**Kick-off: battery crop-spraying drone**

A regional plant-protection service will tender for electric multirotor spraying drones. Its crews treat wet fields and terraces where a tractor cannot go, working from a van with two people. We plan for 200 aircraft a year.

What the service needs:

- A 50 L spray load, put out at 8 L/min or more at 3 bar. Crews stock 110-015 flat-fan tips with bayonet caps, which pass 0.59 L/min each at that pressure, and these must fit.
- Twelve minutes in the air on one charge, starting with a full tank and spraying it out on the way.
- Power from the packs that the service already charges: 51.8 V, 28 Ah, 172 x 270 x 116 mm, 8.7 kg each. Crews change them in the field without tools.
- Take-off mass of 125 kg at most, with a full tank. Greatest lift must be at least 1.5 times the take-off weight, for gusts and for stopping a descent.
- For transport it stands on its own feet in a van space 1,600 mm long, 1,600 mm wide and 800 mm high. Crews make it ready to fly without tools.
- A 3 g landing with a full tank leaves nothing bent or leaking.
- It works outdoors in the wet, among crop chemicals, and is hosed down daily. Electronics are protected to IP65.

The tender weighs purchase price most, then repair by the service's own workshop with ordinary hand tools. We aim to sell at 16,000 euros without packs and charger, which leaves about 9,000 euros for parts and assembly. At this volume, heavy tooling has to earn its place.

Motors, pumps and flight electronics may be bought. Processes and suppliers are open. Please come back with a layout, the load cases behind it, and a verdict on each point above.

---

**What has to be lifted, and for how long**

Fifty litres is 50 kg. One pack holds 51.8 V x 28 Ah = 1.45 kWh. I estimate a mean draw of 11.5 kW while the tank empties, so twelve minutes take 2.3 kWh. One pack falls short. Two give 2.9 kWh, and a third would add 8.7 kg for energy I don't need.

My dry budget with two packs is 55 kg. Adding up the pieces comes nearer 60 kg before leads and hoses, so I calculate with 110 kg loaded, or 1,079 N.

A bought direct drive with a 36 inch folding propeller gives 245 N at its peak. Six give 1,470 N, only 1.2 times the weight at the 125 kg limit. Eight give 1,960 N, which is 1.6 times at the limit and 1.8 times at 110 kg. So it has eight rotors.

Loaded hover takes about 15.5 kW. With 86% reaching the shafts at 3,000 rpm (314 rad/s), each motor gives 15,500 x 0.86 / 8 / 314 = 5.3 N m. It is rated at 6 and peaks at 11. At 125 kg the hover would use the whole rating, so mass growth has to be watched. The two 6001 bearings in each motor see 245 N of thrust, far below their static rating.

**Eight rotors that go into a van**

The rotor axes stand 1,224 mm from the middle and 937 mm apart, which leaves 23 mm between 914 mm propellers. Eight straight arms would need eight joints on the body and about 900 mm of tube beyond each hinge. I use four root arms on the diagonals instead. Each ends in a fork with two tubes at 42 degrees to either side, and from fold pin to rotor is then 652 mm.

Folding downward fails, because the tubes are only 600 mm above the floor. The pins are therefore upright and the arms swing sideways while the aircraft stands. One arm of each neighbouring pair folds 93 degrees against the body. The other folds 68 degrees and lies outside it.

At full thrust the joint face, 61 mm from the fork's centre, carries 245 N x 0.639 m = 157 N m. A pin and latch would put that through small parts with play. Here a union nut, M48 x 2, draws the arm's flange onto the fork's stub. The face takes compression and the collar tension, about 157 / 0.0456 = 3.4 kN at the far edge. The 6 mm pin is there for folding. Unlocking takes 10.5 turns by hand.

The arm tubes are 6061-T6, 40 x 1.5 mm. Where a tube leaves its seat it carries 142 N m on a section modulus of 1,683 mm³, which is 84 MPa against a yield of about 276. Carbon tubes would save about 1.1 kg over all eight. The lift margin doesn't need that and the price aim argues against it, so aluminium stays.

Forks are milled from 6061. Root arms are hollow and tapered, and at 800 a year they suit gravity die casting in A356 round a sand core, with the pads milled afterwards. Each is held between two laser-cut plates of 2.5 mm, 58 mm apart. Both rotors of a fork put 490 N x 0.887 m = 435 N m into the middle of the screw pattern, or 7.2 kN in each plate. Two 8 mm dowels per plate share it, at 180 MPa of bearing pressure. They also aim the arm.

**Water, packs and feet under one plate**

Packs on the canopy would bring the height to about 838 mm, over the van's limit. Packs inside the bay would double its 58 mm depth. I put them in a channel across the top of the tank, on a bent aluminium tray hung from the lower plate. They slide in from the sides against a centre stop. Each has a strap buckle and a latching plug, so no tool is needed.

The tank is rotationally moulded HDPE with a 3 mm wall. Blow moulding would need a far dearer tool for 200 a year. The canopy is vacuum-formed ASA, for the same reason and because radio and satellite signals must pass it. A funnel leads to an outlet with a strainer, and the filler leans forward under the nose. With a clogged strainer a load could only be siphoned out, which exposes crews to the chemicals. So a drain cock of 10 mm bore sits low in the funnel's back, ahead of the strainer, and a hose for its tail comes in the box. About 0.1 L stays in the foot. A canister's mouth stands above that, so the last litres run off from the van's floor. The ledge rests on four aluminium saddles with heads 80 mm long. Metal sleeves take the bolts' clamping, so the plastic isn't crushed.

In a 3 g landing each leg takes 110 x 9.81 x 3 / 4 = 809 N. The legs lean 31.5 degrees, so 423 N acts across the tube, 298 mm below the side bar: 126 N m. In a 25 x 2.5 mm tube that makes about 140 MPa, and some 160 at the bolt holes. A 1.5 mm wall would reach about 235 there, too close to yield. Twelve tee joints tie the legs, bars and skids together. Each is two bolted shells of glass-filled nylon, so a bent bar or skid can be changed with a hex key and a spanner. A leg is also bonded into its socket, whose screws lie under the upper plate, so changing one takes longer.

**Spray and power out to the arms**

Fourteen tips would meet 8 L/min. Two per rotor is simpler: 16 x 0.592 = 9.5 L/min. Two diaphragm pumps of 5.3 L/min at 3 bar feed them through flow meters and four valves under the forks. Each spray bar is moulded and hangs on a rod below its motor.

Both packs feed one heavy-copper board between the plates. From there two 10 AWG leads run to each speed controller, through root arm, fork and tube. They cross the fold in a slit sleeve, and 105 mm of slack in the tube lets a drive lift off to be unplugged. A controller draws 37 A in hover and 111 A at full thrust, against its 120 A rating. It sits in a milled, finned housing under the motor's edge. Pumps and power modules have 5 A fuses.

A 105 g blade with its mass about 0.2 m out pulls 0.105 x 0.2 x 450² = 4.3 kN at 4,300 rpm. A stainless bush, piloted in hub and clamp plate, takes it in double shear, so the pivot screw only clamps. The bush's thin spigot takes 55% of the pull, about 125 MPa of shear, and needs a spin test. Soft 303 stainless yields at about that, and a thrown blade can kill, so the bush is of 17-4 PH, hardened at 550 °C, which yields in shear at over 500.

**Putting it together**

The tank is fitted with its necks, caps and drain cock, then the cross bars, legs, side bars, skids and pumps. The belly is built aside with root arms, board and tray, and screwed onto the leg sockets. The upper plate goes on while only the bare root arms hang there. Forks, tubes, leads and drives follow, then hoses, blades, canopy and packs. The upper plate stays on for service: the arms' plugs and the fuses are reached through its windows. If it must come off, the arms need props.

**Verdicts**

- 50 L: I estimate 53 L at the filler's lip; to be confirmed by filling the first moulding.
- 8 L/min with the stocked tips: 9.5 on the pumps' ratings, with 1.1 to spare; the losses in hoses and valves are to be measured.
- Twelve minutes: 79% of the packs' energy on my estimate; to be flown.
- Service's packs, changed without tools: they fit the tray and change by hand, but which plug they carry is to be asked of the service; our sockets may have to follow.
- 125 kg: met, at about 110 kg plus leads and hoses, which have 15 kg left; the heaviest, some 23 m of 10 AWG, weigh about 1.6.
- Lift of 1.5 times: 1.8 on the drives' rating, and 1.6 at the mass limit. Not shown for the packs: each must give 444 A at full thrust, which the service has to confirm.
- Van space: the height is met, at about 726 mm. I work the plan out at under 1,500 mm square, with the aircraft standing askew and the spray bars left as they fly; to be tried.
- Ready to fly without tools: all done by hand. The collar's thread carries the joint's 3.4 kN however tight it is, but whether hand-tight is stiff enough is for the vibration run below to show.
- 3 g landing: the legs hold on paper if all four touch down together. On two, 160 MPa doubles to 320 against a yield of 276: missed, so they need a stouter tube. The tank's ledge is the weak spot, at an estimated 19 MPa against a yield of 22; to be drop-tested. At 40 °C HDPE yields at only about 16, so larger saddle heads or a thicker ledge must come first.
- IP65 and daily hosing: to be tested. The bay relies on sponge seals at the canopy and arms. The controller housings have none, so the plugs in them must be sealed.
- Crop chemicals: HDPE and FKM suit most, but oily concentrates swell the filler's EPDM gasket. It must change, and the rest be checked against the service's products.
- Repair with hand tools: partly met. Drives, spray bars, braces and skids unbolt, but legs, arm tubes and forks are bonded to their neighbours. Leg with socket, tube with seat and fork with root arm are each sold as a ready-bonded spare, which makes these repairs dearer.
- Price: not costed. The aluminium tubes, laser-cut plates, rotomoulded tank and vacuum-formed canopy serve it. The parts list must be priced against the 9,000 euros before tools are ordered.

Two more points can't stay as they are, and both needs are missed so far. The motor leads have no fuse but the packs' own protection. A chafed lead could burn before that trips, so each plus lead needs a fuse at the board, sized to pass 111 A peaks and break the packs' short-circuit current. Still to be worked out are a type that does so at the 58.8 V of full packs, and room for eight on a crowded board. A hand-tightened collar gives little preload, so stiffness and wear at the fold need a long vibration run. An arm that unscrews in flight brings the aircraft down, so each collar needs a hand-released catch against turning back. How it holds at whatever angle the collar comes tight, and stays clear through 10.5 turns, 21 mm of travel and the fold, is still to be worked out.

Not yet in the model that follows:
- holding up release: motor fuses, collar catches, stouter legs and tank ledge, sealed controller plugs, another filler gasket and the costing.

design.py (build123d, millimetres) builds the pieces and their assembly, and ends with product, the parts list, where each made piece names the folder of its shop programs. Its other words: bodies: what moves as one, the first standing still; joins: how the copies of a body hold; joints: a tree, each at 0 in the pose drawn; stops: copies that meet at the end of a range; couples: gears, screws, belts and cables; cables: drawn only; order: each copy with the way it comes from, and how far; show: about six seconds of the product at work; carries: the load of its use; yearly: how many are made in a year; spec: the ratings, loads, sizes and flows of such a product; drives: what moves each axis; tools: tool points with their payload; balances: it walks, flies, swims or balances; tolerances: datums, sizes and fits that matter, by piece. Part 1 of 4:

FILE: design.py
"""Crop sprayer: eight rotors on four forked arms, a 50 litre tank and sixteen nozzles. The nose faces -y."""
import functools
import math
from collections import namedtuple

from build123d import *


def sin(degrees):
    return math.sin(math.radians(degrees))


def cos(degrees):
    return math.cos(math.radians(degrees))


def tan(degrees):
    return math.tan(math.radians(degrees))


X, Y, Z = Vector(1, 0, 0), Vector(0, 1, 0), Vector(0, 0, 1)
UP, DOWN = (Align.CENTER, Align.CENTER, Align.MIN), (Align.CENTER, Align.CENTER, Align.MAX)
SIDES = (-1, 1)
CORNERS = ((1, 1), (-1, 1), (-1, -1), (1, -1))
PITCH = {3: 0.5, 4: 0.7, 5: 0.8, 6: 1.0}
CLEAR = {3: 3.4, 4: 4.5, 5: 5.5, 6: 6.6}
BREAK = 0.5  # lead-in chamfer
PLASTIC_THREAD = 11  # depth of the M4 holes in bought plastic parts
Bore = namedtuple("Bore", "at along d depth tap blind lead", defaults=(False, False, 0))
Port = namedtuple("Port", "thread pitch bore height cap gasket squeezed flutes")


def clear(at, along, size, depth):
    """A clearance hole for a screw of that size."""
    return Bore(Vector(at), Vector(along), CLEAR[size], depth)


def reamed(at, along, d, depth):
    """A fitted hole with a lead-in."""
    return Bore(Vector(at), Vector(along), d, depth, lead=BREAK)


def tapped(at, along, size, depth, blind=True):
    """A coarse thread; a blind one is drilled three pitches deeper."""
    return Bore(Vector(at), Vector(along), size, depth, True, blind)


# ---------------------------------------------------------------- layout
AXIS_Z = 600  # arm tubes above the floor
FORK_R = 611  # middle of the aircraft to a fork's centre
FORK_HALF = 42  # each tube off its root arm
ARM_LEN = 700  # fork's centre to the motor's axis
PROP_D = 914
PROP_ANGLES = (120, 10, 170, 108, 124, -5, 8, 88)  # from +x; the arms count anticlockwise from the right rear side arm
BAR_STEP, BAR_NOTCHES = 10, (-2, 0, -8, 2, -3, -2, 4, 5)  # each spray bar is set from its tube's line in the notches of its star socket
LAMP_ARMS = (5, 6)

# ---------------------------------------------------------------- centre body
PLATE_T = 2.5
BAY_H = 58  # between the plates
BAY_Z = AXIS_Z - BAY_H / 2
BELLY_Z, DECK_Z = BAY_Z - PLATE_T, BAY_Z + BAY_H + PLATE_T
CANOPY_Z, CANOPY_WALL, CANOPY_DRAFT = 566, 2, 3
CANOPY_PLAN = (243, 283, 440)  # half width, half length, and x + y along the corner faces
CANOPY_CORNER_R, CANOPY_EDGE_R = 30, 12
NOTCH_D, NOTCH_SWEEP, NOTCH_R, NOTCH_TOP = 52, 9, 319, 632.5  # the arms' notches are swept by a disc cutter from outside
ROOF_X, ROOF_Y = (0, 45, 90, 145, 200, 260), (0, 52, 105, 165, 230, 300)
ROOF_Z = ((716, 718, 719, 688, 660, 645),  # one quarter of the roof: four ridges run from the crown to the arms
          (716, 719, 722, 697, 672, 653),
          (705, 709, 714, 700, 684, 665),
          (687, 690, 698, 691, 675, 656),
          (679, 679, 680, 675, 662, 646),
          (672, 671, 667, 656, 645, 636))
TAIL_DROP = (0, 0, 2, 7, 12, 15)  # the roof falls further toward the tail
SCOOP_KNEE, SCOOP_FALLS, SCOOP_RISE, SCOOP_LEAN = (165, 22, 662), (0.9, 0.35), 0.7, 0.4  # a crease on each side, in front of the rear lobes
PAD_AT, PAD, PAD_FACE = (195, 58, 678), (34, 24), (0.36, -0.22, 1)  # raised on the right rear lobe
PLATE_INSET = 5.5  # lower plate inside the canopy's rim
RIM_SEAL = (5, 4.5, 5)  # sponge on the lower plate's edge, squeezed 33%: thickness, height and lip
GASKET_R, GASKET_T, GASKET_ARM, GASKET_WEBS = 303.5, 10, (46.6, 28), (6.6, 4.6, 5.7, 1.2)  # sponge between an arm and its notch, squeezed 30%: its opening, webs at foot, shoulder and top, and the feet's crush
BUNG_T, BUNG_GRIP, BUNG_HOLE = 10, 1, 19  # sponge in a root arm's mouth
DECK_PLAN = (218, 240, 420)
DECK_WINDOW, DECK_WINDOW_X = (116, 170), 112
STANDOFF_D = 8
STANDOFFS = [*((a * x, b * y) for x, y in ((60, 222), (44, 100)) for a, b in CORNERS), *((side * 184, 0) for side in SIDES)]  # the upper plate buckles at 2.9 x peak thrust
BLOCK_X, BLOCK_Y, BLOCK_SIDE, BLOCK_LEN, BLOCK_FOOT = 98, 105, 14, 22, 16  # two canopy blocks at each end and on each side
RIM_RIB, RIM_RIB_HALF, RIM_RIB_STOP = (8, 12), 182, 33  # bonded in the skirt, they hold it on the seal between its screws: section, half length on the sides, and off an arm's axis
BLOCK_Z = BAY_Z + BLOCK_SIDE / 2
BLOCK_INSET = (BLOCK_Z - CANOPY_Z) * tan(CANOPY_DRAFT) + (CANOPY_WALL + RIM_RIB[0]) / cos(CANOPY_DRAFT)
BAY_VENT_AT, BAY_VENT = (0, 250), (17, 6, 14)  # a membrane in the belly lets the barometer breathe: place, then head, its height and shank
SKIRT_NORMAL = Vector(0, cos(CANOPY_DRAFT), sin(CANOPY_DRAFT))
SPACER_H = 8
POWER_BOARD, POWER_HOLE, BOARD_R = (124, 124, 2.6), 54, 5
SOCKET_PITCH, SOCKET_X, POLE_PITCH, POLE_PIN = 30, 40, 14, (5, 4.5)  # motor sockets, two on each edge; the place and hole of their pins
TERMINAL_R, TERMINAL_PITCH, TERMINAL_PINS = 20, 26, (5, 2.54, 1.6)  # battery terminals, and the rows, pitch and hole of their pins
JACK_Y, JACK_PITCH, LEAD_HOLE = (-58, 58, 30, -30), 3.96, 1.7  # latching JST VH jacks of both pumps and both power modules
FUSE_PAD_Y, FUSE_PAD_PITCH = (-49, 49, 39, -39), 6  # the leads out to each jack's fuse and back
FUSE, FUSE_PITCH, FUSE_Z = (6.3, 32), 14, 17  # 6.3 x 32 cartridges
FUSE_BLOCK, FUSE_BLOCK_AT, FUSE_BLOCK_SCREW = (46, 30, 22), (128, -28), 16  # one under each window of the deck
MOTOR_SOCKET = (24, 28, 14)
BULLET, BULLET_NOSES, BULLET_IN = (9, 16), (7, 6), 12  # both ends of an arm's leads: they pass riser and ways beside the other leads, and the poles' noses differ
PHASE_PLUG, SIGNAL_PLUG = (8, 5.5), (6, 4)  # body and nose
VALVE_BOARD, VALVE_BOARD_HOLE, VALVE_BOARD_Y = (96, 64, 1.6), (42, 26), 160
CONTROLLER, POWER_MODULE, RECEIVER = (56, 78, 20), (70, 42, 18), (46, 32, 14)
MODULE_Y, RECEIVER_AT, ANTENNA_AT = 80, (-90, -150), (0, -205)  # the compass stands in the nose, far from the heavy leads
ANTENNA_D, ANTENNA_H = 66, 42
BATTERY, BATTERY_R, BATTERY_Z = (172, 270, 116), 5, 440
BATTERY_LEAD_AT, BATTERY_LOOP = (-110, 55), (234, -34, 481)  # a pack's leads leave its face here, and hang in a loop that lets the plug be pulled
STOP_BAR, STOP_SCREW_Y = (8, 200, 16), 70  # between the packs
TOP_PAD, TOP_PAD_Y, TOP_PAD_RAMP = (330, 12, 14), 45, (30, 9)  # sponge strips under the belly hold the packs down
TRAY_T, TRAY_R, TRAY_LEN, TRAY_HALF, TRAY_LIP = 1.5, 2, 270, 137, 22
TRAY_SCREW = (90, TRAY_HALF + 15)
TAB_X, RAMP_W, RAMP, FLARE_Z, FLARE = TRAY_LEN / 2 + 8, 36, (36, 20), (10, 110), (22, 12)  # ramps and flares lead a pack in: length and angle
BUFFER, BUFFER_AT = (20, 8), (100, 13)  # rubber feet stop the tray swaying in the tank's channel
STRAP_W, STRAP_T, STRAP_Z, STRAP_SLOT = 25, 1.5, 32, (10, 4, 27)  # the slot in each flare: start, width and height
INLET_AT, INLET_CUT, INLET_SCREW, INLET_PITCH = (215, 40), (26, 52), 34, 20  # battery sockets, flush with the belly

# ---------------------------------------------------------------- root arm and fork
ROOT_START, ROOT_END, ROOT_DRAFT, ROOT_STOCK = 200, 535, 2, 2.5
ROOT_ROWS = ((200, 48, 62), (265, 48, 62), (313, 47, 57.5), (380, 44, 51), (440, 44, 49), (490, 46, 50), (535, 46, 50))  # x, width, height
ROOT_HEEL, HEEL_ROWS = (31.5, 1.5), 3  # depth and edge radius of the cast underside in the rows up to the gasket: it is milled flat to square corners, and bedded on the plate in sealant
CORE_ROWS = ((200, 41, 40), (288, 41, 40), (320, 39, 49), (380, 36, 43), (428, 35, 40), (450, 30, 34), (535, 30, 34))
ROOT_SCREWS = [(x, y) for x in (214, 274) for y in (-12, 12)]
ROOT_DOWELS = [(x, 0) for x in (214, 274)]  # they aim the arm and take the plates' shear
DOWEL, DOWEL_SEAT, DOWEL_HOLE = (8, 10), 7.98, 8.12  # ISO 2338 m6, pressed in the arm; the play in the plate is 2 mm at a motor
DOWEL_POSITION = 0.06  # plates and arms are reamed apart, to this zone, and go together as they come; an arm's lower screws are drawn tight once the deck is on
SOCKET, SOCKET_DEPTH, SPIGOT_PLAY, SPIGOT_LEN = (32, 36, 5), 105, 0.1, 80  # the fork's spigot is bonded in
FORK_SCREWS, SPOT_D, SPOT_Y = (500, 520), 11, 22.4  # the heads sit on spot faces
FORK_H, FORK_NECK, FORK_ARM, FORK_CROTCH, FORK_FACE = 50, 23, 25, 26.5, 39.5  # height, half widths of the neck and of the arms outside and inside, and centre to the stubs' feet
FORK_SHOULDER = ROOT_END - FORK_R
FORK_WALL, FORK_FLOOR, FORK_COVER_T = 8, 6, 2  # the pocket bears full thrust without its cover
FORK_COVER_SCREWS = ((FORK_SHOULDER + 7, -15), (FORK_SHOULDER + 7, 15), (39, 0))
VALVE_X, VALVE_SCREW, VALVE_PORT_Z, VALVE_REACH = -28, 10, -33, 30
COIL_R, COIL_TERMINAL_Z, LEAD_OFF = 13, -52, (-22, 9)  # the valve's leads drop beside its inlet
WAY_D, WAY_V, WAY_EASE = 20, -8, 1.5  # the cables' way through the fold, and the chamfer of its mouths

# ---------------------------------------------------------------- fold: u runs along the tube from the fork's centre, v to the side that it folds to
STUB_D, STUB_RELIEF, SPLIT_U = 48, (45, 4), 61  # the stub carries the lock's thread
PIN_U, PIN_V, PIN_D, PIN_LEN, PIN_SPOT = 48.5, 13, 6, 30, 9  # pressed in flush with its spot face
PIN_SEAT, PIN_RUN = 5.98, 6.07  # pressed in the ears, running in the tongue
SLOT_W, TONGUE_W, TONGUE_R = 16, 15.8, 8.4  # the tongue bears a hand leaning on the unlocked arm
FRICTION_RING, FRICTION_SEAT = (9, 2.5), (14.2, 1.9)  # two O-rings of 90 Shore, squeezed 20%, hold a folded arm with 3 N m
FOLD = 93  # the seat then lies against the fork
LOCK_PITCH, LOCK_TRAVEL = 2, 21  # M48 x 2
LOCK_ALLOWANCE = 0.15  # on the diameter: the stub's thread is cut so much under size and the collar's over, to run as 6g in 6H when hard anodised
SEAT_FLANGE, SEAT_LEN, SEAT_TAIL_D, SEAT_FLOOR, SEAT_SLIT = (45.6, 17), 59, 43, 8, 2.5
TUBE_PIN, TUBE_PIN_Z, TUBE_PIN_SEAT, TUBE_PIN_HOLE = (4, 6), 13, 3.98, 4.1  # sets the motor upright; the collar keeps it in
COLLAR_U, COLLAR_D, COLLAR_LEN, COLLAR_FLUTES = 41.5, 54, 46, (12, 14, 0.8, 34)  # flutes: count, cutter, depth, length
COLLAR_THREAD, COLLAR_RELIEF, COLLAR_CORE, COLLAR_BORE = (2.5, 20), (48.6, 4), 45.8, 43.2  # a union nut: it draws the seat's flange onto the stub
LOCK_RING, LOCK_GROOVE, LOCK_RING_Z = (43, 1.5), (45.4, 2), 42  # an O-ring, squeezed 20%, keeps the collar from running back
RING_D, RING_T, RING_LUG, RING_SLIT, RING_SCREW_Z = 49, 10, (18, 35), 3, -29.5
RING_U = SPLIT_U + SEAT_LEN - RING_T - 1
TUBE_D, TUBE_WALL, BOND = 40, 1.5, 0.2
TUBE_END = 45  # past the motor's axis
TUBE_LEN = ARM_LEN + TUBE_END - SPLIT_U - SEAT_FLOOR
CLIP_U, HOSE_TURN = 505, 30
SUCTION_D, DELIVERY_D, HOSE_D, NOZZLE_HOSE_D = 12, 10, 8, 6  # to a pump, to its meter, along the arms, and to a nozzle

# ---------------------------------------------------------------- drive: x runs outward from the motor's axis, z up from the tube's axis
CLAMP_START, CLAMP_D, CLAMP_PAD, CLAMP_SLIT, CLAMP_BORE = -55, 45, 23.5, 2, 40.1
FLANGE_Z, FLANGE_T = 24, 2.5
LUG_W, LUG_Z, LUG_END, LUG_SLOPE, LUG_SCREW_Z = 24, -41, 14, 15, -33
ROD_X, ROD_D, ROD_TOP, ROD_LEN, ROD_BORE, ROD_FOOT = -28, 18, -24, 112, 10, 18
ROD_SOCKET, ROD_RELIEF = ROD_D + 0.1, 1.2  # the rod is screwed into the cradle of one lug, and the other closes clear of it
ROD_SQUARE = (12, 8.3)  # its foot
LUG_SCREWS, PIN_SCREWS = (-11, 6), (0, 39)
RISER_X, RISER_D, RISER_BUSH = 8, 22, (18, 10)  # the leads rise through a bushing from the tube into the housing
HOUSING_START, HOUSING_W, HOUSING_H, HOUSING_WALL, HOUSING_R = -104, 64, 24, 2.5, 12
MOTOR_Z = FLANGE_Z + HOUSING_H
MOTOR_SCREWS = [(a * 18, b * 27.5) for a, b in CORNERS]
LID_SCREWS, LID_T = [(-80, b * 27.5) for b in SIDES], 2
FIN_END, FIN_H, FIN_T, FIN_GAP, FINS = -64, 16, 2.5, 6.5, 6
PHASE_X, PHASE_D = 26, 20  # the motor's plugs pass one by one
ESC, ESC_X = (64, 42, 18), -66
ESC_ROWS, ESC_POLE_Y, ESC_PHASE_Y, ESC_SIGNAL_Y = (4.2, 13), 5, (-14, -5.5, 14), 14  # its sockets: the phases below; supply, signal and lamp above
MOTOR_D, MOTOR_H, MOTOR_SEAM, SHAFT_D = 104, 47, 39, 12
STATOR_D, STATOR_BORE, STATOR_Z, STATOR_H, SLOTS = 96, 70, 13, 20, 36
FLUX_RING_Z, SEAM_BEVEL = 6, 0.7  # the can below the seam is steel, and closes the magnets' circuit
FLUX_RING_BORE, FLUX_RING_RELIEF, BELL_SPIGOT = 100, 102, (99, 5)  # the magnets' seat, the bore at both ends, and the bore and length of the bell's spigot
BEARING, BEARING_Z = (12, 28, 8), (3, 28)  # 6001
PIVOT_X, HUB_T, HUB_POST, HUB_PILOT, HUB_WINDOW, BLADE_PLATE_T = 34, 10, (39.6, 36), 16, 10, 3
HUB_SCREWS = [(a * 12, b * 10) for a, b in CORNERS]
BLADE_ROOT_R, BLADE_ROOT_T, BLADE_NECK, WASHER_T, BUSH_D = 14, 9.9, 24, 0.5, 10
DISC_SPRING, DISC_FITTED = (10.2, 20, 0.5), 0.8  # DIN 2093 C 20, 1.15 free: two in series press a blade with 230 N, for 0.3 N m, and stay 0.6 from flat
SPRING_GAP = 2 * DISC_FITTED
BUSH_LEN = BLADE_ROOT_T + 2 * WASHER_T + SPRING_GAP
BUSH_FOOT, BUSH_SPIGOT = 2, (8, 2.5)  # the bush is piloted in the hub and in the clamp plate, so that the screw takes no shear
BLADE_ROWS = ((16, 24, 0.5, 0, 9, 0), (28, 27, 0.5, 3, 9, 0), (50, 48, 0.45, 14, 8, 0), (88, 75, 0.38, 19, 7, 1), (150, 70, 0.38, 15, 6, 3),
              (250, 54, 0.4, 10, 4.6, 6), (350, 40, 0.42, 7.5, 3.2, 9), (402, 29, 0.42, 6.5, 2.4, 11),
              (PROP_D / 2 - PIVOT_X, 11, 0.3, 6, 1.2, 12))  # x, chord, its share ahead of the pivot, pitch angle, thickness, rise
PLUG_D, PLUG_IN, PLUG_BORE = 36.6, 12, 30
LENS_D, LENS_LEN, LAMP_BOARD = 48, 26, (29.6, 1.6)
LENS_TAB, LENS_TAB_T = (8, 33), 5  # under the rim: width, and reach from the axis

# ---------------------------------------------------------------- spray bar: z = 0 under the rod
BAR_HALF, BAR_W, BAR_H, BAR_DROP, BAR_WALL, BAR_DRAFT = 172, 18, 17, 22, 2.5, 1.5
BAR_RIBS, BAR_RIB_PITCH, BAR_RIB = ((14, 5), (103, 4)), 13.5, (19.5, 1.8)  # zigzag ribs keep the bar's modes above the rotor's speed: start and count
STAR, NOZZLE_KEY = (12.15, 8), (18, 12, 5)  # the rod's square sits in a star, and a nozzle's head between the bar's walls
BAR_EYE_X, BAR_EYE_D, BAR_BOSS_D, BAR_BOSS_H = 95, 9.5, 24, 22
NOZZLE_Z = -BAR_DROP - BAR_WALL
NOZZLE_PORT_Z, NOZZLE_REACH, NOZZLE_TIP_Z = -40, 26, -58
SPLITTER_Z, SPLITTER_OFF, SPLITTER_REACH = 29, 17, 18

# ---------------------------------------------------------------- landing gear
LEG_TOP, LEG_LEAN = (136, 198), 31.5  # the legs lean out along the diagonals
LEG_D, BRACE_D = 25, 18
GEAR_WALL, LEG_WALL, CROSS_WALL = 1.5, 2.5, 2  # under 0.6 of yield in a 3 g landing with a full tank
FOOT_D, FOOT_BORE, FOOT_LEN, SKID_OVER, FOOT_CAP_LEN = 36, 25.1, 110, 48, 16
SKID_Z, CROSS_Z, SIDE_Z = FOOT_D / 2, 321, 272
LEG_SOCKET_D, LEG_SOCKET_LEN, LEG_SOCKET_FLOOR, LEG_BOLT = 33, 58, 22, 42
LEG_SCREWS = ((11, 0), (-1, -8.5), (-1, 8.5))
TEE_ANGLE = math.degrees(math.acos(sin(LEG_LEAN) * cos(45)))
TEE_RUN, TEE_WALL, TEE_GAP, TEE_DRAFT, TEE_SEAT = 26, 3.5, 1, 3, 17
TEE_POCKET = (7.25, 2.5)  # holds an M4 nut from turning
BRACE_TEE, SKID_TEE = (BRACE_D, 20, 46), (LEG_D, 24, 58)  # the branch's tube, where it ends and where the mouth is
SADDLE, SADDLE_UNDER, SADDLE_BORE = (20, 24), 12, 18.2  # pinned through its bar's neutral axis
SADDLE_HEAD, SADDLE_HEAD_T, SADDLE_HEAD_R = (80, 18, 8), 4, 3  # it carries the tank's ledge along the funnel's edge: length, reach inward and width of its tips
BRACKET_T, BRACKET_R, BRACKET_HALF, BRACKET_Z, BRACKET_X, BRACKET_BOLT = 2, 2, 95, 222, 162, 50  # its inner edge stays clear of the full tank's bulge
PUMP_AT, PUMP_SCREW, PUMP_DROP = (188, -58), (20, 28), 32
METER_AT, METER_SCREW = (202, 74), 12
BRACKET_WAY, BRACKET_WAY_D = (192, 24), 24

# ---------------------------------------------------------------- tank
TANK_WALL, TANK_DRAFT, TANK_R = 3, 2, 13
SUMP_Z, LEDGE_Z, TANK_TOP = 104, 340, 538
TANK_HALF = (244, 330)
SUMP = (38, -138, -40)  # half width, front and back of the sump's floor
SUMP_BACK_RUN = 1.35  # run over rise of the funnel's back: 53 L at the filler's lip
VENT_Y, VENT_D = 177, 12  # lets the air out from behind the batteries' channel
CHANNEL_Z, CHANNEL_HALF = 432, 146  # the batteries' channel
NOTCH_HALF, NOTCH_Y, NOTCH_Z = 100, -192, 470
RIB_Y, RIB_HALF, RIB_DEPTH = (-48, 48), (196, 25), 12  # beads in the channel's floor; the tray's ramps dip into them
LEG_ROOM = 18  # leaves 5 mm between the moulding's corners and the leg sockets
NOTCH_RIB, DIMPLE_AT, DIMPLE = (24, 14, 8), (38, -232, 273), 7  # the rib's half width, depth and drop from the top; dimples in the funnel's front
BOSS_HALF, BOSS_Y = 72, -354
FILLER_AT, FILLER_TILT = (0, -285, 478), 15
TANK_BOLT_X, TANK_SEAT_Z = 117, 385
SLEEVE, SLEEVE_HOLE, SLEEVE_SLOT = (9, 1), 12, 9  # the bolts clamp sleeves, in holes and rear slots that allow for the moulding's shrinkage
TUNNEL_DRAFT = 1  # these widen upward: loose pins form them, and are pulled before the tank shrinks
FILLER = Port(92, 3, 80, 22, 104, 3, 2, (18, 10, 1.5))  # a hand squeezes its sponge gasket; flutes: count, cutter, depth
OUTLET, OUTLET_Y = Port(42, 2, 32, 19, 52, 2, 1.6, (10, 10, 1.2)), -90
UNION_FLANGE, UNION_BOSS, UNION_FLOOR = (39.4, 3), 30, 4  # the outlet's cap is a union nut: it turns, and the plate with the tee stands still
NECK_FLANGE, NECK_SPIGOT = 3, 2.7
CAP_FLOOR, CAP_RELIEF, CAP_RIM, CAP_BAND, SIEVE_RIM = 6, 0.7, (9, 2), 6, 1.5
PORT_THREAD, PORT_HOLE, PORT_SHANK, BACK_NUT = (12, 1.5), 12.2, 17, (18, 10)  # breather and outlet tee are M12 x 1.5 bulkhead fittings
PORT_CORD, PORT_GLAND = 2, (17.4, 1.5)  # their O-rings are squeezed 25%
FLOAT_Z, FLOAT_D = 150, 22
DRAIN_Z, DRAIN_D = 115, 16  # as low in the funnel's back as the cock's flange lies flat


def leg_at(z, a=1, b=1):
    """The point of a leg's axis at that height."""
    out = (BELLY_Z - z) * tan(LEG_LEAN) * cos(45)
    return Vector(a * (LEG_TOP[0] + out), b * (LEG_TOP[1] + out), z)


def down_leg(z):
    return (BELLY_Z - z) / cos(LEG_LEAN)


def on_arm(u, v, side):
    """A point of a fork's arm, in the fork's plan."""
    return u * cos(FORK_HALF) - v * sin(FORK_HALF), side * (u * sin(FORK_HALF) + v * cos(FORK_HALF))


def tee_bolt(tee):
    return (tee[1] + tee[2]) / 2 + 2


# ---------------------------------------------------------------- frames
HALF_TURNS = (Location(), Rot(0, 0, 180))
FLIP = Rot(180, 0, 0)
ALONG_X = Location(Plane((0, 0, 0), x_dir=Y, z_dir=X))
ROOTS = [Pos(0, 0, AXIS_Z) * Rot(0, 0, 45 + 90 * k) for k in range(4)]
FORKS = [root * Pos(FORK_R, 0, 0) for root in ROOTS]
ARM_SIDES = SIDES * 4
ARM_ANGLES = [45 + 90 * (i // 2) + side * FORK_HALF for i, side in enumerate(ARM_SIDES)]
ARMS = [fork * Rot(0, 0, side * FORK_HALF) for fork in FORKS for side in SIDES]
SEATS = [arm * Location(Plane((SPLIT_U, 0, 0), x_dir=Y * side, z_dir=X)) for arm, side in zip(ARMS, ARM_SIDES)]
COLLARS = [arm * Pos(COLLAR_U, 0, 0) * ALONG_X for arm in ARMS]
RINGS = [arm * Pos(RING_U, 0, 0) * ALONG_X for arm in ARMS]
DRIVES = [arm * Pos(ARM_LEN, 0, 0) for arm in ARMS]
MOTORS = [drive * Pos(0, 0, MOTOR_Z) for drive in DRIVES]
ROTORS = [motor * Rot(0, 0, prop - arm) for motor, prop, arm in zip(MOTORS, PROP_ANGLES, ARM_ANGLES)]
HUBS = [rotor * Pos(0, 0, MOTOR_H) for rotor in ROTORS]
PIVOTS = [hub * half * Pos(PIVOT_X, 0, HUB_T) for hub in HUBS for half in HALF_TURNS]
BLADES = [pivot * Pos(0, 0, (BUSH_LEN + SPRING_GAP) / 2) for pivot in PIVOTS]
ENDS = [drive * Pos(TUBE_END, 0, 0) * ALONG_X for drive in DRIVES]
BARS = [drive * Pos(ROD_X, 0, ROD_TOP - ROD_LEN) * Rot(0, 0, notch * BAR_STEP % 180) for drive, notch in zip(DRIVES, BAR_NOTCHES)]
NOZZLES = [bar * half * Pos(BAR_HALF, 0, NOZZLE_Z) for bar in BARS for half in HALF_TURNS]
VALVES = [fork * Pos(VALVE_X, 0, -FORK_H / 2) for fork in FORKS]
LEG_UPS = [(leg_at(BELLY_Z, a, b) - leg_at(0, a, b)).normalized() for a, b in CORNERS]
LEGS = [Location(Plane(leg_at(BELLY_Z, a, b), x_dir=Vector(a, b, 0).normalized() * cos(LEG_LEAN) + Z * sin(LEG_LEAN), z_dir=up)) for (a, b), up in zip(CORNERS, LEG_UPS)]
LEG_FEET = [Pos(leg_at(BELLY_Z, a, b)) * Rot(0, 0, 45 + 90 * k) for k, (a, b) in enumerate(CORNERS)]


def tee_frame(at, run, branch):
    """A tee's run lies along its x, and its branch TEE_ANGLE from there in its plan."""
    return Location(Plane(at, x_dir=run, z_dir=run.cross(branch)))


CROSS_TEES = [tee_frame(leg_at(CROSS_Z, a, b), up, X * -a) for (a, b), up in zip(CORNERS, LEG_UPS)]
SIDE_TEES = [tee_frame(leg_at(SIDE_Z, a, b), up, Y * -b) for (a, b), up in zip(CORNERS, LEG_UPS)]
SKID_TEES = [tee_frame(leg_at(SKID_Z, a, b), Y * -b, up) for (a, b), up in zip(CORNERS, LEG_UPS)]
TEE_BOLTS = [frame * Rot(0, 0, TEE_ANGLE) * Pos(r, 0, 0) for frames, tee in ((CROSS_TEES, BRACE_TEE), (SIDE_TEES, BRACE_TEE), (SKID_TEES, SKID_TEE))
             for frame in frames for r in (0, tee_bolt(tee))]
CROSS, SIDE, SKID = leg_at(CROSS_Z), leg_at(SIDE_Z), leg_at(SKID_Z)
TANK_BOLTS = [(a * TANK_BOLT_X, b * CROSS.Y) for a, b in CORNERS]
BRACKET_BACK = SIDE.X - SADDLE[1] / 2
FILLER_FRAME = Pos(FILLER_AT) * Rot(FILLER_TILT, 0, 0)
OUTLET_FRAME = Pos(0, OUTLET_Y, SUMP_Z) * FLIP
SUMP_BACK = Vector(0, 1, -SUMP_BACK_RUN).normalized()
VENT_FRAME = Pos(0, VENT_Y, TANK_TOP)
FLOAT_FRAME, DRAIN_FRAME = (Location(Plane((0, SUMP[2] + (z - SUMP_Z) * SUMP_BACK_RUN, z), x_dir=X, z_dir=SUMP_BACK)) for z in (FLOAT_Z, DRAIN_Z))
POWER_FRAME = Pos(0, 0, BAY_Z + SPACER_H) * Rot(0, 0, 45)
POWER_TOP = POWER_FRAME * Pos(0, 0, POWER_BOARD[2])
POWER_POSTS = [POWER_FRAME * Pos(a * POWER_HOLE, b * POWER_HOLE, -SPACER_H) for a, b in CORNERS]
POWER_SOCKETS = [POWER_TOP * Rot(0, 0, 90 * k) * Pos(SOCKET_X, side * SOCKET_PITCH / 2, 0) for k in range(4) for side in SIDES]
TERMINALS = [POWER_TOP * Rot(0, 0, -45) * half * Pos(TERMINAL_R, side * TERMINAL_PITCH / 2, 0) for half in HALF_TURNS for side in SIDES]
POLES = [[socket * Pos(MOTOR_SOCKET[0], pole * POLE_PITCH / 2, MOTOR_SOCKET[2] / 2) for socket in POWER_SOCKETS] for pole in SIDES]
ESCS = [drive * Pos(ESC_X, 0, MOTOR_Z - HOUSING_WALL - ESC[2]) for drive in DRIVES]
ESC_POLES = [Pos(ESC[0] / 2, pole * ESC_POLE_Y, ESC_ROWS[1]) for pole in SIDES]
ESC_PHASES = [Pos(ESC[0] / 2, y, ESC_ROWS[0]) for y in ESC_PHASE_Y]
ESC_SIGNAL, ESC_LAMP = (Pos(ESC[0] / 2, side * ESC_SIGNAL_Y, ESC_ROWS[1]) for side in SIDES)
POWER_JACKS, FUSE_PADS = ([POWER_TOP * Rot(0, 0, -45) * Pos(0, y, 0) for y in row] for row in (JACK_Y, FUSE_PAD_Y))
FUSE_BLOCKS = [half * Pos(*FUSE_BLOCK_AT, BAY_Z) for half in HALF_TURNS]
FUSES = [block * Pos(0, side * FUSE_PITCH / 2, FUSE_Z) for block in FUSE_BLOCKS for side in SIDES]
VALVE_FRAME = Pos(0, VALVE_BOARD_Y, DECK_Z + SPACER_H)
VALVE_POSTS = [VALVE_FRAME * Pos(a * VALVE_BOARD_HOLE[0], b * VALVE_BOARD_HOLE[1], -SPACER_H) for a, b in CORNERS]
SKIRTS = [turn * Pos(0, reach - BLOCK_INSET, BLOCK_Z) for turns, reach in ((HALF_TURNS, CANOPY_PLAN[1]), ([half * Rot(0, 0, 90) for half in HALF_TURNS], CANOPY_PLAN[0])) for turn in turns]
BLOCKS = [skirt * Pos(side * along, 0, 0) for skirt, along in zip(SKIRTS, (BLOCK_X, BLOCK_X, BLOCK_Y, BLOCK_Y)) for side in SIDES]
SKIRT_SCREWS = [block * Location(Plane(SKIRT_NORMAL * (RIM_RIB[0] + CANOPY_WALL), x_dir=X, z_dir=SKIRT_NORMAL)) for block in BLOCKS]
BUFFERS = [Location(Plane((a * BUFFER_AT[0], b * (TRAY_HALF + TRAY_T), BATTERY_Z + BUFFER_AT[1]), z_dir=Y * -b)) for a, b in CORNERS]
PACKS = [half * Pos((STOP_BAR[0] + BATTERY[0]) / 2, 0, BATTERY_Z) for half in HALF_TURNS]
INLETS = [half * Pos(*INLET_AT, BAY_Z) for half in HALF_TURNS]
PUMPS = [half * Pos(*PUMP_AT, BRACKET_Z) for half in HALF_TURNS]
METERS = [half * Pos(*METER_AT, BRACKET_Z) for half in HALF_TURNS]


def point(frame, x=0, y=0, z=0):
    return (frame * Pos(x, y, z)).position


def way(frame, x=0, y=0, z=0):
    return (point(frame, x, y, z) - frame.position).normalized()


def facing(at, out):
    """The place of a screw whose head bears at that point and looks that way."""
    return Location(Plane(at, z_dir=out))


# ---------------------------------------------------------------- sketch and feature helpers
def outline(points, plane=Plane.XY):
    """A sketch through corners (x, y) or (x, y, radius)."""
    with BuildSketch(plane) as sketch:
        with BuildLine():
            Polyline([p[:2] for p in points], close=True)
        make_face()
        for p in points:
            if len(p) == 3:
                fillet(sketch.vertices().sort_by_distance((p[0], p[1], 0))[0], p[2])
    return sketch.sketch


def half_section(points):
    return outline(points, Plane.XZ)


def mirrored(points):
    """An outline from its upper half."""
    return [*points, *((p[0], -p[1], *p[2:]) for p in reversed(points) if p[1])]


def octagon(plan, inset, radius=0):
    w, l, c = plan[0] - inset, plan[1] - inset, plan[2] - inset * math.sqrt(2)
    return [(x, y, radius) if radius else (x, y) for x, y in mirrored([(w, c - w), (c - l, l), (l - c, l), (-w, c - w)])]


def drill(bores):
    for bore in bores:
        with Locations(Plane(bore.at, z_dir=bore.along)):
            Cylinder(bore.d / 2, bore.depth, align=UP, mode=Mode.SUBTRACT)
            if bore.lead:
                Cone(bore.d / 2 + bore.lead, bore.d / 2, bore.lead, align=UP, mode=Mode.SUBTRACT)
            if bore.blind:
                Cylinder((bore.d - PITCH[bore.d]) / 2, bore.depth + 3 * PITCH[bore.d], align=UP, mode=Mode.SUBTRACT)


def push_in(at, along, hose, length):
    """A push-in fitting for a hose of that diameter: a collet grips it behind the release ring."""
    with Locations(Plane(at, z_dir=along)):
        Cylinder(hose / 2 + 2.2, length - 2.5, align=UP)
        Cylinder(hose / 2 + 1, length, align=UP)
        with Locations((0, 0, length)):
            Cylinder(hose / 2 + 2, 1.2, align=DOWN)


def passage(at, along, d, length):
    drill([Bore(Vector(at), Vector(along), d, length)])


def across(frame, within, size, reach):
    """A bolt hole along a frame's z, in the coordinates of the piece placed at within."""
    local = within.inverse() * frame
    return clear(point(local, z=reach), way(local, z=-1), size, 2 * reach)


# ---------------------------------------------------------------- canopy
@functools.cache
def roof(inset):
    steps = range(1 - len(ROOF_X), len(ROOF_X))
    grid = [[Vector(math.copysign(ROOF_X[abs(i)], i), math.copysign(ROOF_Y[abs(j)], j), ROOF_Z[abs(j)][abs(i)] - TAIL_DROP[max(j, 0)]) for i in steps] for j in steps]
    skin = Face.make_surface_from_array_of_points(grid, tol=0.01, min_deg=3, max_deg=3)
    if not inset:
        return skin
    under, marks = -math.copysign(inset, skin.normal_at(0.5, 0.5).Z), [k / 30 for k in range(31)]
    return Face.make_surface_from_array_of_points([[skin.position_at(u, v) + skin.normal_at(u, v) * under for u in marks] for v in marks], tol=0.02, min_deg=3, max_deg=3)


@functools.cache
def dome(inset, skirt):
    """The canopy as a solid, so far inside its skin and so far below its rim."""
    with BuildPart() as body:
        plan = octagon(CANOPY_PLAN, inset / cos(CANOPY_DRAFT) - skirt * tan(CANOPY_DRAFT))
        extrude(outline(plan, Plane.XY.offset(CANOPY_Z - skirt)), 180 + skirt, taper=CANOPY_DRAFT)
        fillet([e for e in body.edges() if e.bounding_box().size.Z > 50], CANOPY_CORNER_R - inset)
        add(min(body.solid().split(roof(inset), Keep.ALL), key=lambda s: s.center().Z), mode=Mode.REPLACE)
        fillet(body.faces().sort_by(Axis.Z)[-1].edges(), CANOPY_EDGE_R - inset)
        for a in SIDES:
            knee = (a * SCOOP_KNEE[0], *SCOOP_KNEE[1:])
            scoop = [*((knee, (-a * fall, -SCOOP_RISE, -1)) for fall in SCOOP_FALLS), (knee, (0, 1, -SCOOP_LEAN)), ((0, 0, 760), Z), ((a * 300, 0, 0), X * a), ((0, -60, 0), -Y)]
            add(hull(scoop, -inset, 8), mode=Mode.SUBTRACT)
            fillet(body.edges(Select.NEW), 3 - inset)
        sides = [(Vector(PAD_AT) + out * side * size / 2, out * side + Z * 0.9) for out, size in zip((X, Y), PAD) for side in SIDES]
        add(hull([(PAD_AT, PAD_FACE), (Vector(PAD_AT) - Z * 16, -Vector(PAD_FACE)), *sides], inset, 3.5))
    return body.part


CANOPY_HOLES = [clear(point(screw, z=1), way(screw, z=-1), 4, CANOPY_WALL + 2) for screw in SKIRT_SCREWS]


def make_canopy():
    skin, room = dome(0, 0), dome(CANOPY_WALL, 20)
    with BuildPart() as canopy:
        add(skin)
        add(room, mode=Mode.SUBTRACT)
        with BuildSketch(Plane.XY.offset(NOTCH_TOP)):
            with PolarLocations(NOTCH_R, 4, start_angle=45):
                SlotCenterToCenter(NOTCH_SWEEP, NOTCH_D, rotation=90)
        extrude(amount=CANOPY_Z - NOTCH_TOP - 1, mode=Mode.SUBTRACT)
        drill(CANOPY_HOLES)
    return canopy.part


END_RIB_HOLES = [clear(X * side * BLOCK_X - SKIRT_NORMAL, SKIRT_NORMAL, 4, RIM_RIB[0] + 2) for side in SIDES]


def end_rib_plan(z_outside, z_inside):
    """The rib's outline, with each face where it stands at that height above the screws; y = 0 on the blocks."""
    faces = []
    for depth, z in ((RIM_RIB[0], z_outside), (0, z_inside)):
        inset = BLOCK_INSET + z * tan(CANOPY_DRAFT) - depth / cos(CANOPY_DRAFT)
        y, diagonal = BLOCK_INSET - inset, CANOPY_PLAN[2] - inset * math.sqrt(2)
        knee, tip = diagonal - CANOPY_PLAN[1] + inset, diagonal / 2 - RIM_RIB_STOP * cos(45)
        half = [(knee, y, CANOPY_CORNER_R - CANOPY_WALL - RIM_RIB[0] + depth), (tip, y + knee - tip)]
        faces.append([*((-p[0], *p[1:]) for p in reversed(half)), *half])
    return outline(faces[0] + faces[1][::-1])


def make_end_rib():
    sections = [Pos(0, 0, z) * end_rib_plan(z, z) for z in (side * RIM_RIB[1] / 2 for side in SIDES)]
    with BuildPart() as rib:
        loft(sections, ruled=True)
        drill(END_RIB_HOLES)
    return rib.part


SIDE_RIB_HOLES = [clear((side * BLOCK_Y, 0, 0), Y, 4, RIM_RIB[0]) for side in SIDES]


def make_side_rib():
    with BuildPart() as rib:
        Box(2 * RIM_RIB_HALF, *RIM_RIB, align=(Align.CENTER, Align.MIN, Align.CENTER))
        drill(SIDE_RIB_HOLES)
    return rib.part


BLOCK_HOLES = [tapped((0, 0, 0), -SKIRT_NORMAL, 4, 9), tapped((0, -BLOCK_FOOT, -BLOCK_SIDE / 2), Z, 4, BLOCK_SIDE, blind=False)]


def make_canopy_block():
    lean = BLOCK_SIDE / 2 * tan(CANOPY_DRAFT)
    with BuildPart() as block:
        side = [(-BLOCK_LEN, -BLOCK_SIDE / 2), (lean, -BLOCK_SIDE / 2), (-lean, BLOCK_SIDE / 2), (-BLOCK_LEN, BLOCK_SIDE / 2)]
        extrude(outline(side, Plane.YZ), BLOCK_SIDE / 2, both=True)
        drill(BLOCK_HOLES)
    return block.part


# ---------------------------------------------------------------- centre frame
def spots(frames, offsets=((0, 0),)):
    return [tuple(point(frame, *offset))[:2] for frame in frames for offset in offsets]


def screw_holes(size, places):
    with Locations(places):
        Circle(CLEAR[size] / 2, mode=Mode.SUBTRACT)


GROMMET_AT, GROMMET_D = (215, -150), 20  # pump and sensor leads


def lower_plate_plan():
    with BuildSketch() as plan:
        add(outline(octagon(CANOPY_PLAN, PLATE_INSET, CANOPY_CORNER_R - PLATE_INSET)))
        screw_holes(6, spots(ROOTS, ROOT_SCREWS))
        screw_holes(5, spots(LEG_FEET, LEG_SCREWS) + [(a * TRAY_SCREW[0], b * TRAY_SCREW[1]) for a, b in CORNERS])
        screw_holes(4, STANDOFFS + spots(POWER_POSTS) + spots(BLOCKS, [(0, -BLOCK_FOOT)]) + spots(INLETS, [(0, -INLET_SCREW), (0, INLET_SCREW)]))
        screw_holes(4, spots(FUSE_BLOCKS, [(side * FUSE_BLOCK_SCREW, 0) for side in SIDES]))
        with Locations(BAY_VENT_AT):
            Circle(PORT_HOLE / 2, mode=Mode.SUBTRACT)
        with Locations(spots(INLETS)):
            RectangleRounded(*INLET_CUT, 3, mode=Mode.SUBTRACT)
        with Locations(spots(HALF_TURNS, [GROMMET_AT])):
            Circle(GROMMET_D / 2, mode=Mode.SUBTRACT)
    return plan.sketch


def upper_plate_plan():
    with BuildSketch() as plan:
        add(outline(octagon(DECK_PLAN, 0, 20)))
        with GridLocations(2 * DECK_WINDOW_X, 0, 2, 1):
            RectangleRounded(*DECK_WINDOW, 20, mode=Mode.SUBTRACT)
        screw_holes(6, spots(ROOTS, ROOT_SCREWS))
        screw_holes(4, STANDOFFS + spots(VALVE_POSTS))
    return plan.sketch


def plate(plan, thickness, bores=()):
    with BuildPart() as sheet:
        extrude(plan, thickness, dir=Z)
        drill(bores)
    return sheet.part


PLATE_DOWELS = [Bore(Vector(x, y, PLATE_T), -Z, DOWEL_HOLE, PLATE_T) for x, y in spots(ROOTS, ROOT_DOWELS)]


def make_lower_plate():
    return plate(lower_plate_plan(), PLATE_T, PLATE_DOWELS)


def make_upper_plate():
    return plate(upper_plate_plan(), PLATE_T, PLATE_DOWELS)


def make_rim_seal():
    """The strip as it lies round the lower plate's edge; z = 0 at the plate's top."""
    thick, high, lip = RIM_SEAL
    rim = lambda inset, z: outline(octagon(CANOPY_PLAN, inset, CANOPY_CORNER_R - inset), Plane.XY.offset(z))
    with BuildPart() as seal:
        extrude(rim(PLATE_INSET - thick, -high), high, dir=Z)
        extrude(rim(PLATE_INSET, -PLATE_T), PLATE_T, dir=Z, mode=Mode.SUBTRACT)
        extrude(rim(PLATE_INSET + lip, -high), high, dir=Z, mode=Mode.SUBTRACT)
    return seal.part


def arm_gasket_corners():
    w, top, (foot, shoulder, web, crush) = GASKET_ARM[0] / 2, GASKET_ARM[1], GASKET_WEBS
    half = [(w, top, 5), (w, -BAY_H / 2 - crush), (w + foot, -BAY_H / 2 - crush), (w + shoulder, top + web, 2)]
    return half + [(-p[0], *p[1:]) for p in reversed(half)]


def make_arm_gasket():
    return plate(outline(arm_gasket_corners()), GASKET_T)


BUNG = (CORE_ROWS[0][1] + BUNG_GRIP, CORE_ROWS[0][2] + BUNG_GRIP, 4)


def arm_bung_plan():
    with BuildSketch() as plan:
        RectangleRounded(*BUNG)
        Circle(BUNG_HOLE / 2, mode=Mode.SUBTRACT)
    return plan.sketch


def make_arm_bung():
    return plate(arm_bung_plan(), BUNG_T)


def post_profile(length):
    r = STANDOFF_D / 2
    return [(0, 0), (r - BREAK, 0), (r, BREAK), (r, length - BREAK), (r - BREAK, length), (0, length)]


STANDOFF_THREAD = 10


def make_standoff():
    with BuildPart() as post:
        revolve(half_section(post_profile(BAY_H)), Axis.Z)
        drill([tapped((0, 0, 0), Z, 4, STANDOFF_THREAD), tapped((0, 0, BAY_H), -Z, 4, STANDOFF_THREAD)])
    return post.part


def make_board_spacer():
    with BuildPart() as post:
        revolve(half_section(post_profile(SPACER_H)), Axis.Z)
        drill([clear((0, 0, 0), Z, 4, SPACER_H)])
    return post.part


def board(size, holes, leads=()):
    with BuildPart() as bare:
        with BuildSketch():
            RectangleRounded(*size[:2], BOARD_R)
            with GridLocations(2 * holes[0], 2 * holes[1], 2, 2):
                Circle(4.3 / 2, mode=Mode.SUBTRACT)
            for d, places in leads:
                with Locations(places):
                    Circle(d / 2, mode=Mode.SUBTRACT)
        extrude(amount=size[2])
    return bare.part


POLE_PINS = [(POLE_PIN[0], pole * POLE_PITCH / 2) for pole in SIDES]
TERMINAL_GRID = [(place.position.X, place.position.Y) for place in GridLocations(TERMINAL_PINS[1], TERMINAL_PINS[1], TERMINAL_PINS[0], TERMINAL_PINS[0])]


def make_power_board():
    flat = lambda frames: [POWER_TOP.inverse() * frame for frame in frames]
    pairs = lambda frames, pitch: spots(flat(frames), [(side * pitch / 2, 0) for side in SIDES])
    leads = [(POLE_PIN[1], spots(flat(POWER_SOCKETS), POLE_PINS)), (LEAD_HOLE, pairs(POWER_JACKS, JACK_PITCH) + pairs(FUSE_PADS, FUSE_PAD_PITCH)), (TERMINAL_PINS[2], spots(flat(TERMINALS), TERMINAL_GRID))]
    return board(POWER_BOARD, (POWER_HOLE, POWER_HOLE), leads)


def make_valve_board():
    return board(VALVE_BOARD, VALVE_BOARD_HOLE)


def make_lamp_board():
    with BuildPart() as bare:
        Cylinder(LAMP_BOARD[0] / 2, LAMP_BOARD[1], align=UP)
    return bare.part


TRAY_H = BELLY_Z - BATTERY_Z
TRAY_FLOOR_WINDOW, TRAY_WALL_WINDOW = (84, 80), (84, 76)
TRAY_WINDOW_X, TRAY_WINDOW_Y = 60, 78
STOP_TAPS = [tapped((0, side * STOP_SCREW_Y, 0), Z, 4, STOP_BAR[2], blind=False) for side in SIDES]


def tab_section(length, angle, end):
    """A tab leaves that end of the tray and bends away from the packs, which lie above y = 0."""
    t, r, x, y = TRAY_T, TRAY_R, TAB_X + length * cos(angle), -length * sin(angle)
    points = [(TRAY_LEN / 2, 0), (TAB_X, 0, r + t), (x, y), (x - t * sin(angle), y - t * cos(angle)), (TAB_X - t * tan(angle / 2), -t, r), (TRAY_LEN / 2, -t)]
    return [(end * p[0], *p[1:]) for p in points]


def flare_frame(a, b):
    """x runs out along a flare from its knee, at the strap's height; z is the way out through it."""
    along = Vector(a * cos(FLARE[1]), b * sin(FLARE[1]), 0)
    return Plane((a * TAB_X, b * TRAY_HALF, STRAP_Z), x_dir=along, z_dir=(-a * sin(FLARE[1]), b * cos(FLARE[1]), 0))

def make_battery_tray():
    t, r, w = TRAY_T, TRAY_R, TRAY_HALF
    half = [(w, 0, r), (w, TRAY_H, r + t), (w + t + TRAY_LIP, TRAY_H), (w + t + TRAY_LIP, TRAY_H - t), (w + t, TRAY_H - t, r), (w + t, -t, r + t)]
    with BuildPart() as tray:
        extrude(outline(half + [(-p[0], *p[1:]) for p in reversed(half)], Plane.YZ), TRAY_LEN / 2, both=True)
        for a, b in CORNERS:
            extrude(outline(tab_section(*RAMP, a), Plane.XZ.offset(b * RIB_Y[1])), RAMP_W / 2, both=True)
            extrude(outline(tab_section(*FLARE, a), Plane((0, b * w, sum(FLARE_Z) / 2), x_dir=X, z_dir=Z * -b)), (FLARE_Z[1] - FLARE_Z[0]) / 2, both=True)
            with BuildSketch(flare_frame(a, b)):
                with Locations((STRAP_SLOT[0] + STRAP_SLOT[1] / 2, 0)):
                    SlotOverall(STRAP_SLOT[2] + STRAP_SLOT[1], STRAP_SLOT[1], rotation=90)
            extrude(amount=t, mode=Mode.SUBTRACT)
        with BuildSketch():
            with GridLocations(2 * TRAY_WINDOW_X, 2 * TRAY_WINDOW_Y, 2, 2):
                RectangleRounded(*TRAY_FLOOR_WINDOW, 12)
        extrude(amount=-t, mode=Mode.SUBTRACT)
        with BuildSketch(Plane.XZ):
            with Locations([(side * TRAY_WINDOW_X, TRAY_H / 2) for side in SIDES]):
                RectangleRounded(*TRAY_WALL_WINDOW, 12)
        extrude(amount=w + 2 * t, both=True, mode=Mode.SUBTRACT)
        drill([clear((a * TRAY_SCREW[0], b * TRAY_SCREW[1], TRAY_H), -Z, 5, t) for a, b in CORNERS] + [clear(hole.at, -Z, 4, t) for hole in STOP_TAPS])
    return tray.part


def battery_pad_corners():
    (length, _, high), (run, rise) = TOP_PAD, TOP_PAD_RAMP
    half = [(length / 2, 0), (length / 2, high - rise), (length / 2 - run, high)]
    return half + [(-x, y) for x, y in reversed(half)]


def make_battery_pad():
    return plate(outline(battery_pad_corners()), TOP_PAD[1])


def make_battery_stop():
    with BuildPart() as stop:
        Box(*STOP_BAR, align=UP)
        drill(STOP_TAPS)
    return stop.part


# ---------------------------------------------------------------- root arm, cast on its side
def root_section(x, width, height, radius, heel=None):
    """heel: the underside's own depth and edge radius."""
    w, h, (depth, under) = width / 2, height / 2, heel or (height / 2, radius)
    fall = w * tan(ROOT_DRAFT)
    return outline([(w, h - fall, radius), (0, h), (-w, h - fall, radius), (-w, fall - depth, under), (0, -depth), (w, fall - depth, under)], Plane.YZ.offset(x))


def overhung(rows, past):
    return [(rows[0][0] - past, *rows[0][1:]), *rows[1:-1], (rows[-1][0] + past, *rows[-1][1:])]


@functools.cache
def root_skin():
    """As cast, with stock on both ends and on the pads."""
    sections = [root_section(*row, 5, ROOT_HEEL if k < HEEL_ROWS else None) for k, row in enumerate(overhung(ROOT_ROWS, ROOT_STOCK))]
    with BuildPart() as skin:
        loft(sections[:HEEL_ROWS])
        loft(sections[HEEL_ROWS - 1:])
    return skin.part


@functools.cache
def root_core():
    """The sand core with its prints."""
    with BuildPart() as core:
        loft([root_section(*row, 4) for row in overhung(CORE_ROWS, 30)], ruled=True)
    return core.part


ROOT_PAD = 12
ROOT_TAPS = [tapped((x, y, side * BAY_H / 2), Z * -side, 6, ROOT_PAD, blind=False) for x, y in ROOT_SCREWS for side in SIDES]
ROOT_PINS = [reamed((x, y, side * BAY_H / 2), Z * -side, DOWEL_SEAT, ROOT_PAD) for x, y in ROOT_DOWELS for side in SIDES]
ROOT_HOLES = [clear((x, SPOT_Y, 0), -Y, 5, 2 * SPOT_Y) for x in FORK_SCREWS]
ROOT_SPOTS = [Bore(Vector(x, side * SPOT_Y, 0), Y * side, SPOT_D, 3) for x in FORK_SCREWS for side in SIDES]


def make_root_arm():
    skin, core = root_skin(), root_core()
    with BuildPart() as arm:
        add(skin)
        add(core, mode=Mode.SUBTRACT)
        with Locations(((ROOT_START + ROOT_END) / 2, 0, 0)):
            Box(ROOT_END - ROOT_START, 2 * BAY_H, BAY_H, mode=Mode.INTERSECT)
        with BuildSketch(Plane.YZ.offset(ROOT_END)):
            RectangleRounded(*SOCKET)
        extrude(amount=-SOCKET_DEPTH, mode=Mode.SUBTRACT)
        drill(ROOT_TAPS + ROOT_PINS + ROOT_SPOTS + ROOT_HOLES)
    return arm.part


# ---------------------------------------------------------------- fork and fold
FORK_CORNER = on_arm(FORK_FACE, FORK_ARM, 1)
FORK_WAIST = (FORK_CORNER[0] - (FORK_CORNER[1] - FORK_NECK) / tan(FORK_HALF), FORK_NECK, 16)
FORK_PLAN = mirrored([on_arm(FORK_FACE, -FORK_CROTCH, 1), FORK_CORNER, FORK_WAIST, (FORK_SHOULDER, FORK_NECK)])
FORK_POCKET = mirrored([*((*on_arm(FORK_FACE - FORK_WALL - 3, side * (FORK_ARM - FORK_WALL), 1), 9.5) for side in SIDES),
                        (FORK_WAIST[0] + FORK_WALL * tan(FORK_HALF / 2), FORK_NECK - FORK_WALL, 24), (FORK_SHOULDER + 15, FORK_NECK - FORK_WALL, 9.5)])
SPIGOT = (SOCKET[0] - SPIGOT_PLAY, SOCKET[1] - SPIGOT_PLAY, SOCKET[2])
SPIGOT_END = FORK_SHOULDER - SPIGOT_LEN
EAR_R = SPLIT_U - PIN_U
EAR_V = PIN_V - 0.5
VALVE_LEAD = Bore(Vector(VALVE_X + LEAD_OFF[0], LEAD_OFF[1], -FORK_H / 2), Z, 6, FORK_FLOOR, lead=BREAK)
FORK_TOP_TAPS = [tapped((x, y, FORK_H / 2), -Z, 4, 8) for x, y in FORK_COVER_SCREWS]
FORK_FLOOR_HOLES = [clear((VALVE_X, side * VALVE_SCREW, -FORK_H / 2), Z, 4, FORK_FLOOR) for side in SIDES]
FORK_SIDE_TAPS = [tapped((x - FORK_R, side * SPIGOT[0] / 2, 0), Y * -side, 5, SPIGOT[0] / 2 - 5, blind=False) for x in FORK_SCREWS for side in SIDES]
WAY_DEPTH, SPIGOT_WAY, STUB_LEN = 42, SPIGOT_LEN + 24, SPLIT_U - FORK_FACE
THREAD_LEAD = 0.7 * LOCK_PITCH
STUB_OUTSIDE = [(STUB_RELIEF[0] / 2, 0), (STUB_RELIEF[0] / 2, STUB_RELIEF[1]), (STUB_D / 2, STUB_RELIEF[1]), (STUB_D / 2, STUB_LEN - THREAD_LEAD), (STUB_D / 2 - THREAD_LEAD, STUB_LEN)]


def make_fork():
    with BuildPart() as fork:
        extrude(outline(FORK_PLAN), FORK_H / 2, both=True)
        with BuildSketch(Plane.YZ.offset(FORK_SHOULDER)):
            RectangleRounded(*SPIGOT)
        extrude(amount=-SPIGOT_LEN)
        chamfer(fork.faces().sort_by(Axis.X)[0].edges(), BREAK)
        for side in SIDES:
            along, aside = Vector(*on_arm(1, 0, side)), Vector(*on_arm(0, 1, side))
            face, pin, r = Plane(along * FORK_FACE, x_dir=aside, z_dir=along), along * PIN_U + aside * PIN_V, STUB_D / 2
            revolve(outline([(0, 0), *STUB_OUTSIDE, (0, STUB_LEN)], Plane(face.origin, x_dir=aside, z_dir=aside.cross(along))), Axis(face.origin, along))
            with BuildSketch(face):
                with Locations((WAY_V, 0)):
                    Rectangle(STUB_D, SLOT_W, align=(Align.MIN, Align.CENTER))
            extrude(amount=STUB_LEN, mode=Mode.SUBTRACT)
            with BuildSketch(Plane(along * SPLIT_U + aside * WAY_V, x_dir=along, z_dir=aside)):
                RegularPolygon(SLOT_W / 2 + BREAK, 4)  # the slot's lead-in for the friction rings
            extrude(amount=STUB_D, mode=Mode.SUBTRACT)
            with BuildSketch(Plane(along * PIN_U + aside * EAR_V, x_dir=along, z_dir=Z)):
                Rectangle(2 * EAR_R, 2 * EAR_R, align=(Align.MIN, Align.MIN if side > 0 else Align.MAX))
                Circle(EAR_R, mode=Mode.SUBTRACT)
            extrude(amount=r, both=True, mode=Mode.SUBTRACT)
            drill([Bore(along * SPLIT_U + aside * WAY_V, -along, WAY_D, WAY_DEPTH, lead=WAY_EASE),
                   Bore(pin + Z * PIN_LEN / 2, Z, PIN_SPOT, r), reamed(pin + Z * PIN_LEN / 2, -Z, PIN_SEAT, STUB_D)])
        extrude(outline(FORK_POCKET, Plane.XY.offset(FORK_H / 2)), FORK_H - FORK_FLOOR, dir=-Z, mode=Mode.SUBTRACT)
        drill([Bore(Vector(SPIGOT_END, 0, 0), X, WAY_D, SPIGOT_WAY, lead=WAY_EASE), *FORK_TOP_TAPS, *FORK_FLOOR_HOLES, VALVE_LEAD, *FORK_SIDE_TAPS])
    return fork.part


def fork_cover_plan():
    with BuildSketch() as plan:
        add(outline(mirrored([(*on_arm(FORK_FACE - 1, -FORK_ARM, 1), 3), (*on_arm(FORK_FACE - 1, FORK_ARM, 1), 3), FORK_WAIST, (FORK_SHOULDER + 1, FORK_NECK, 3)])))
        screw_holes(4, list(FORK_COVER_SCREWS))
    return plan.sketch


def make_fork_cover():
    return plate(fork_cover_plan(), FORK_COVER_T)


TONGUE_Z = PIN_U - SPLIT_U
SEAT_OUTSIDE = [(SEAT_FLANGE[0] / 2, TONGUE_Z - TONGUE_R), (SEAT_FLANGE[0] / 2, SEAT_FLANGE[1]), (SEAT_TAIL_D / 2, SEAT_FLANGE[1]), (SEAT_TAIL_D / 2, SEAT_LEN - 1.5), (SEAT_TAIL_D / 2 - 0.4, SEAT_LEN)]
SEAT_INSIDE = [((TUBE_D + BOND) / 2 + BREAK, SEAT_LEN), ((TUBE_D + BOND) / 2, SEAT_LEN - BREAK), ((TUBE_D + BOND) / 2, SEAT_FLOOR), (0, SEAT_FLOOR)]
SLIT_LEN = RING_T
SEAT_PIN = Bore(Vector(SEAT_FLANGE[0] / 2, 0, TUBE_PIN_Z), -X, TUBE_PIN_SEAT, 4)


def make_tube_seat():
    with BuildPart() as seat:
        revolve(half_section([(0, TONGUE_Z - TONGUE_R), *SEAT_OUTSIDE, *SEAT_INSIDE]), Axis.Z)
        with BuildPart(mode=Mode.SUBTRACT):
            Box(2 * STUB_D, 2 * STUB_D, STUB_D, align=DOWN)
            with BuildSketch(Plane.XZ):
                with Locations((PIN_V, 0)):
                    SlotCenterToCenter(-2 * TONGUE_Z, 2 * TONGUE_R, rotation=90)
            extrude(amount=TONGUE_W / 2, both=True, mode=Mode.SUBTRACT)
        with Locations((0, 0, SEAT_LEN)):
            Box(SEAT_SLIT, STUB_D, SLIT_LEN, align=DOWN, mode=Mode.SUBTRACT)
        drill([SEAT_PIN, *(Bore(Vector(WAY_V, 0, z), along, WAY_D, SEAT_FLOOR, lead=ease) for z, along, ease in ((0, Z, WAY_EASE), (SEAT_FLOOR, -Z, BREAK))),
               *(Bore(Vector(PIN_V, side * TONGUE_W / 2, TONGUE_Z), Y * -side, *FRICTION_SEAT) for side in SIDES)])
        passage((PIN_V, -TONGUE_W, TONGUE_Z), Y, PIN_RUN, 2 * TONGUE_W)
    return seat.part


COLLAR_SHOULDER = SPLIT_U + SEAT_FLANGE[1] - COLLAR_U
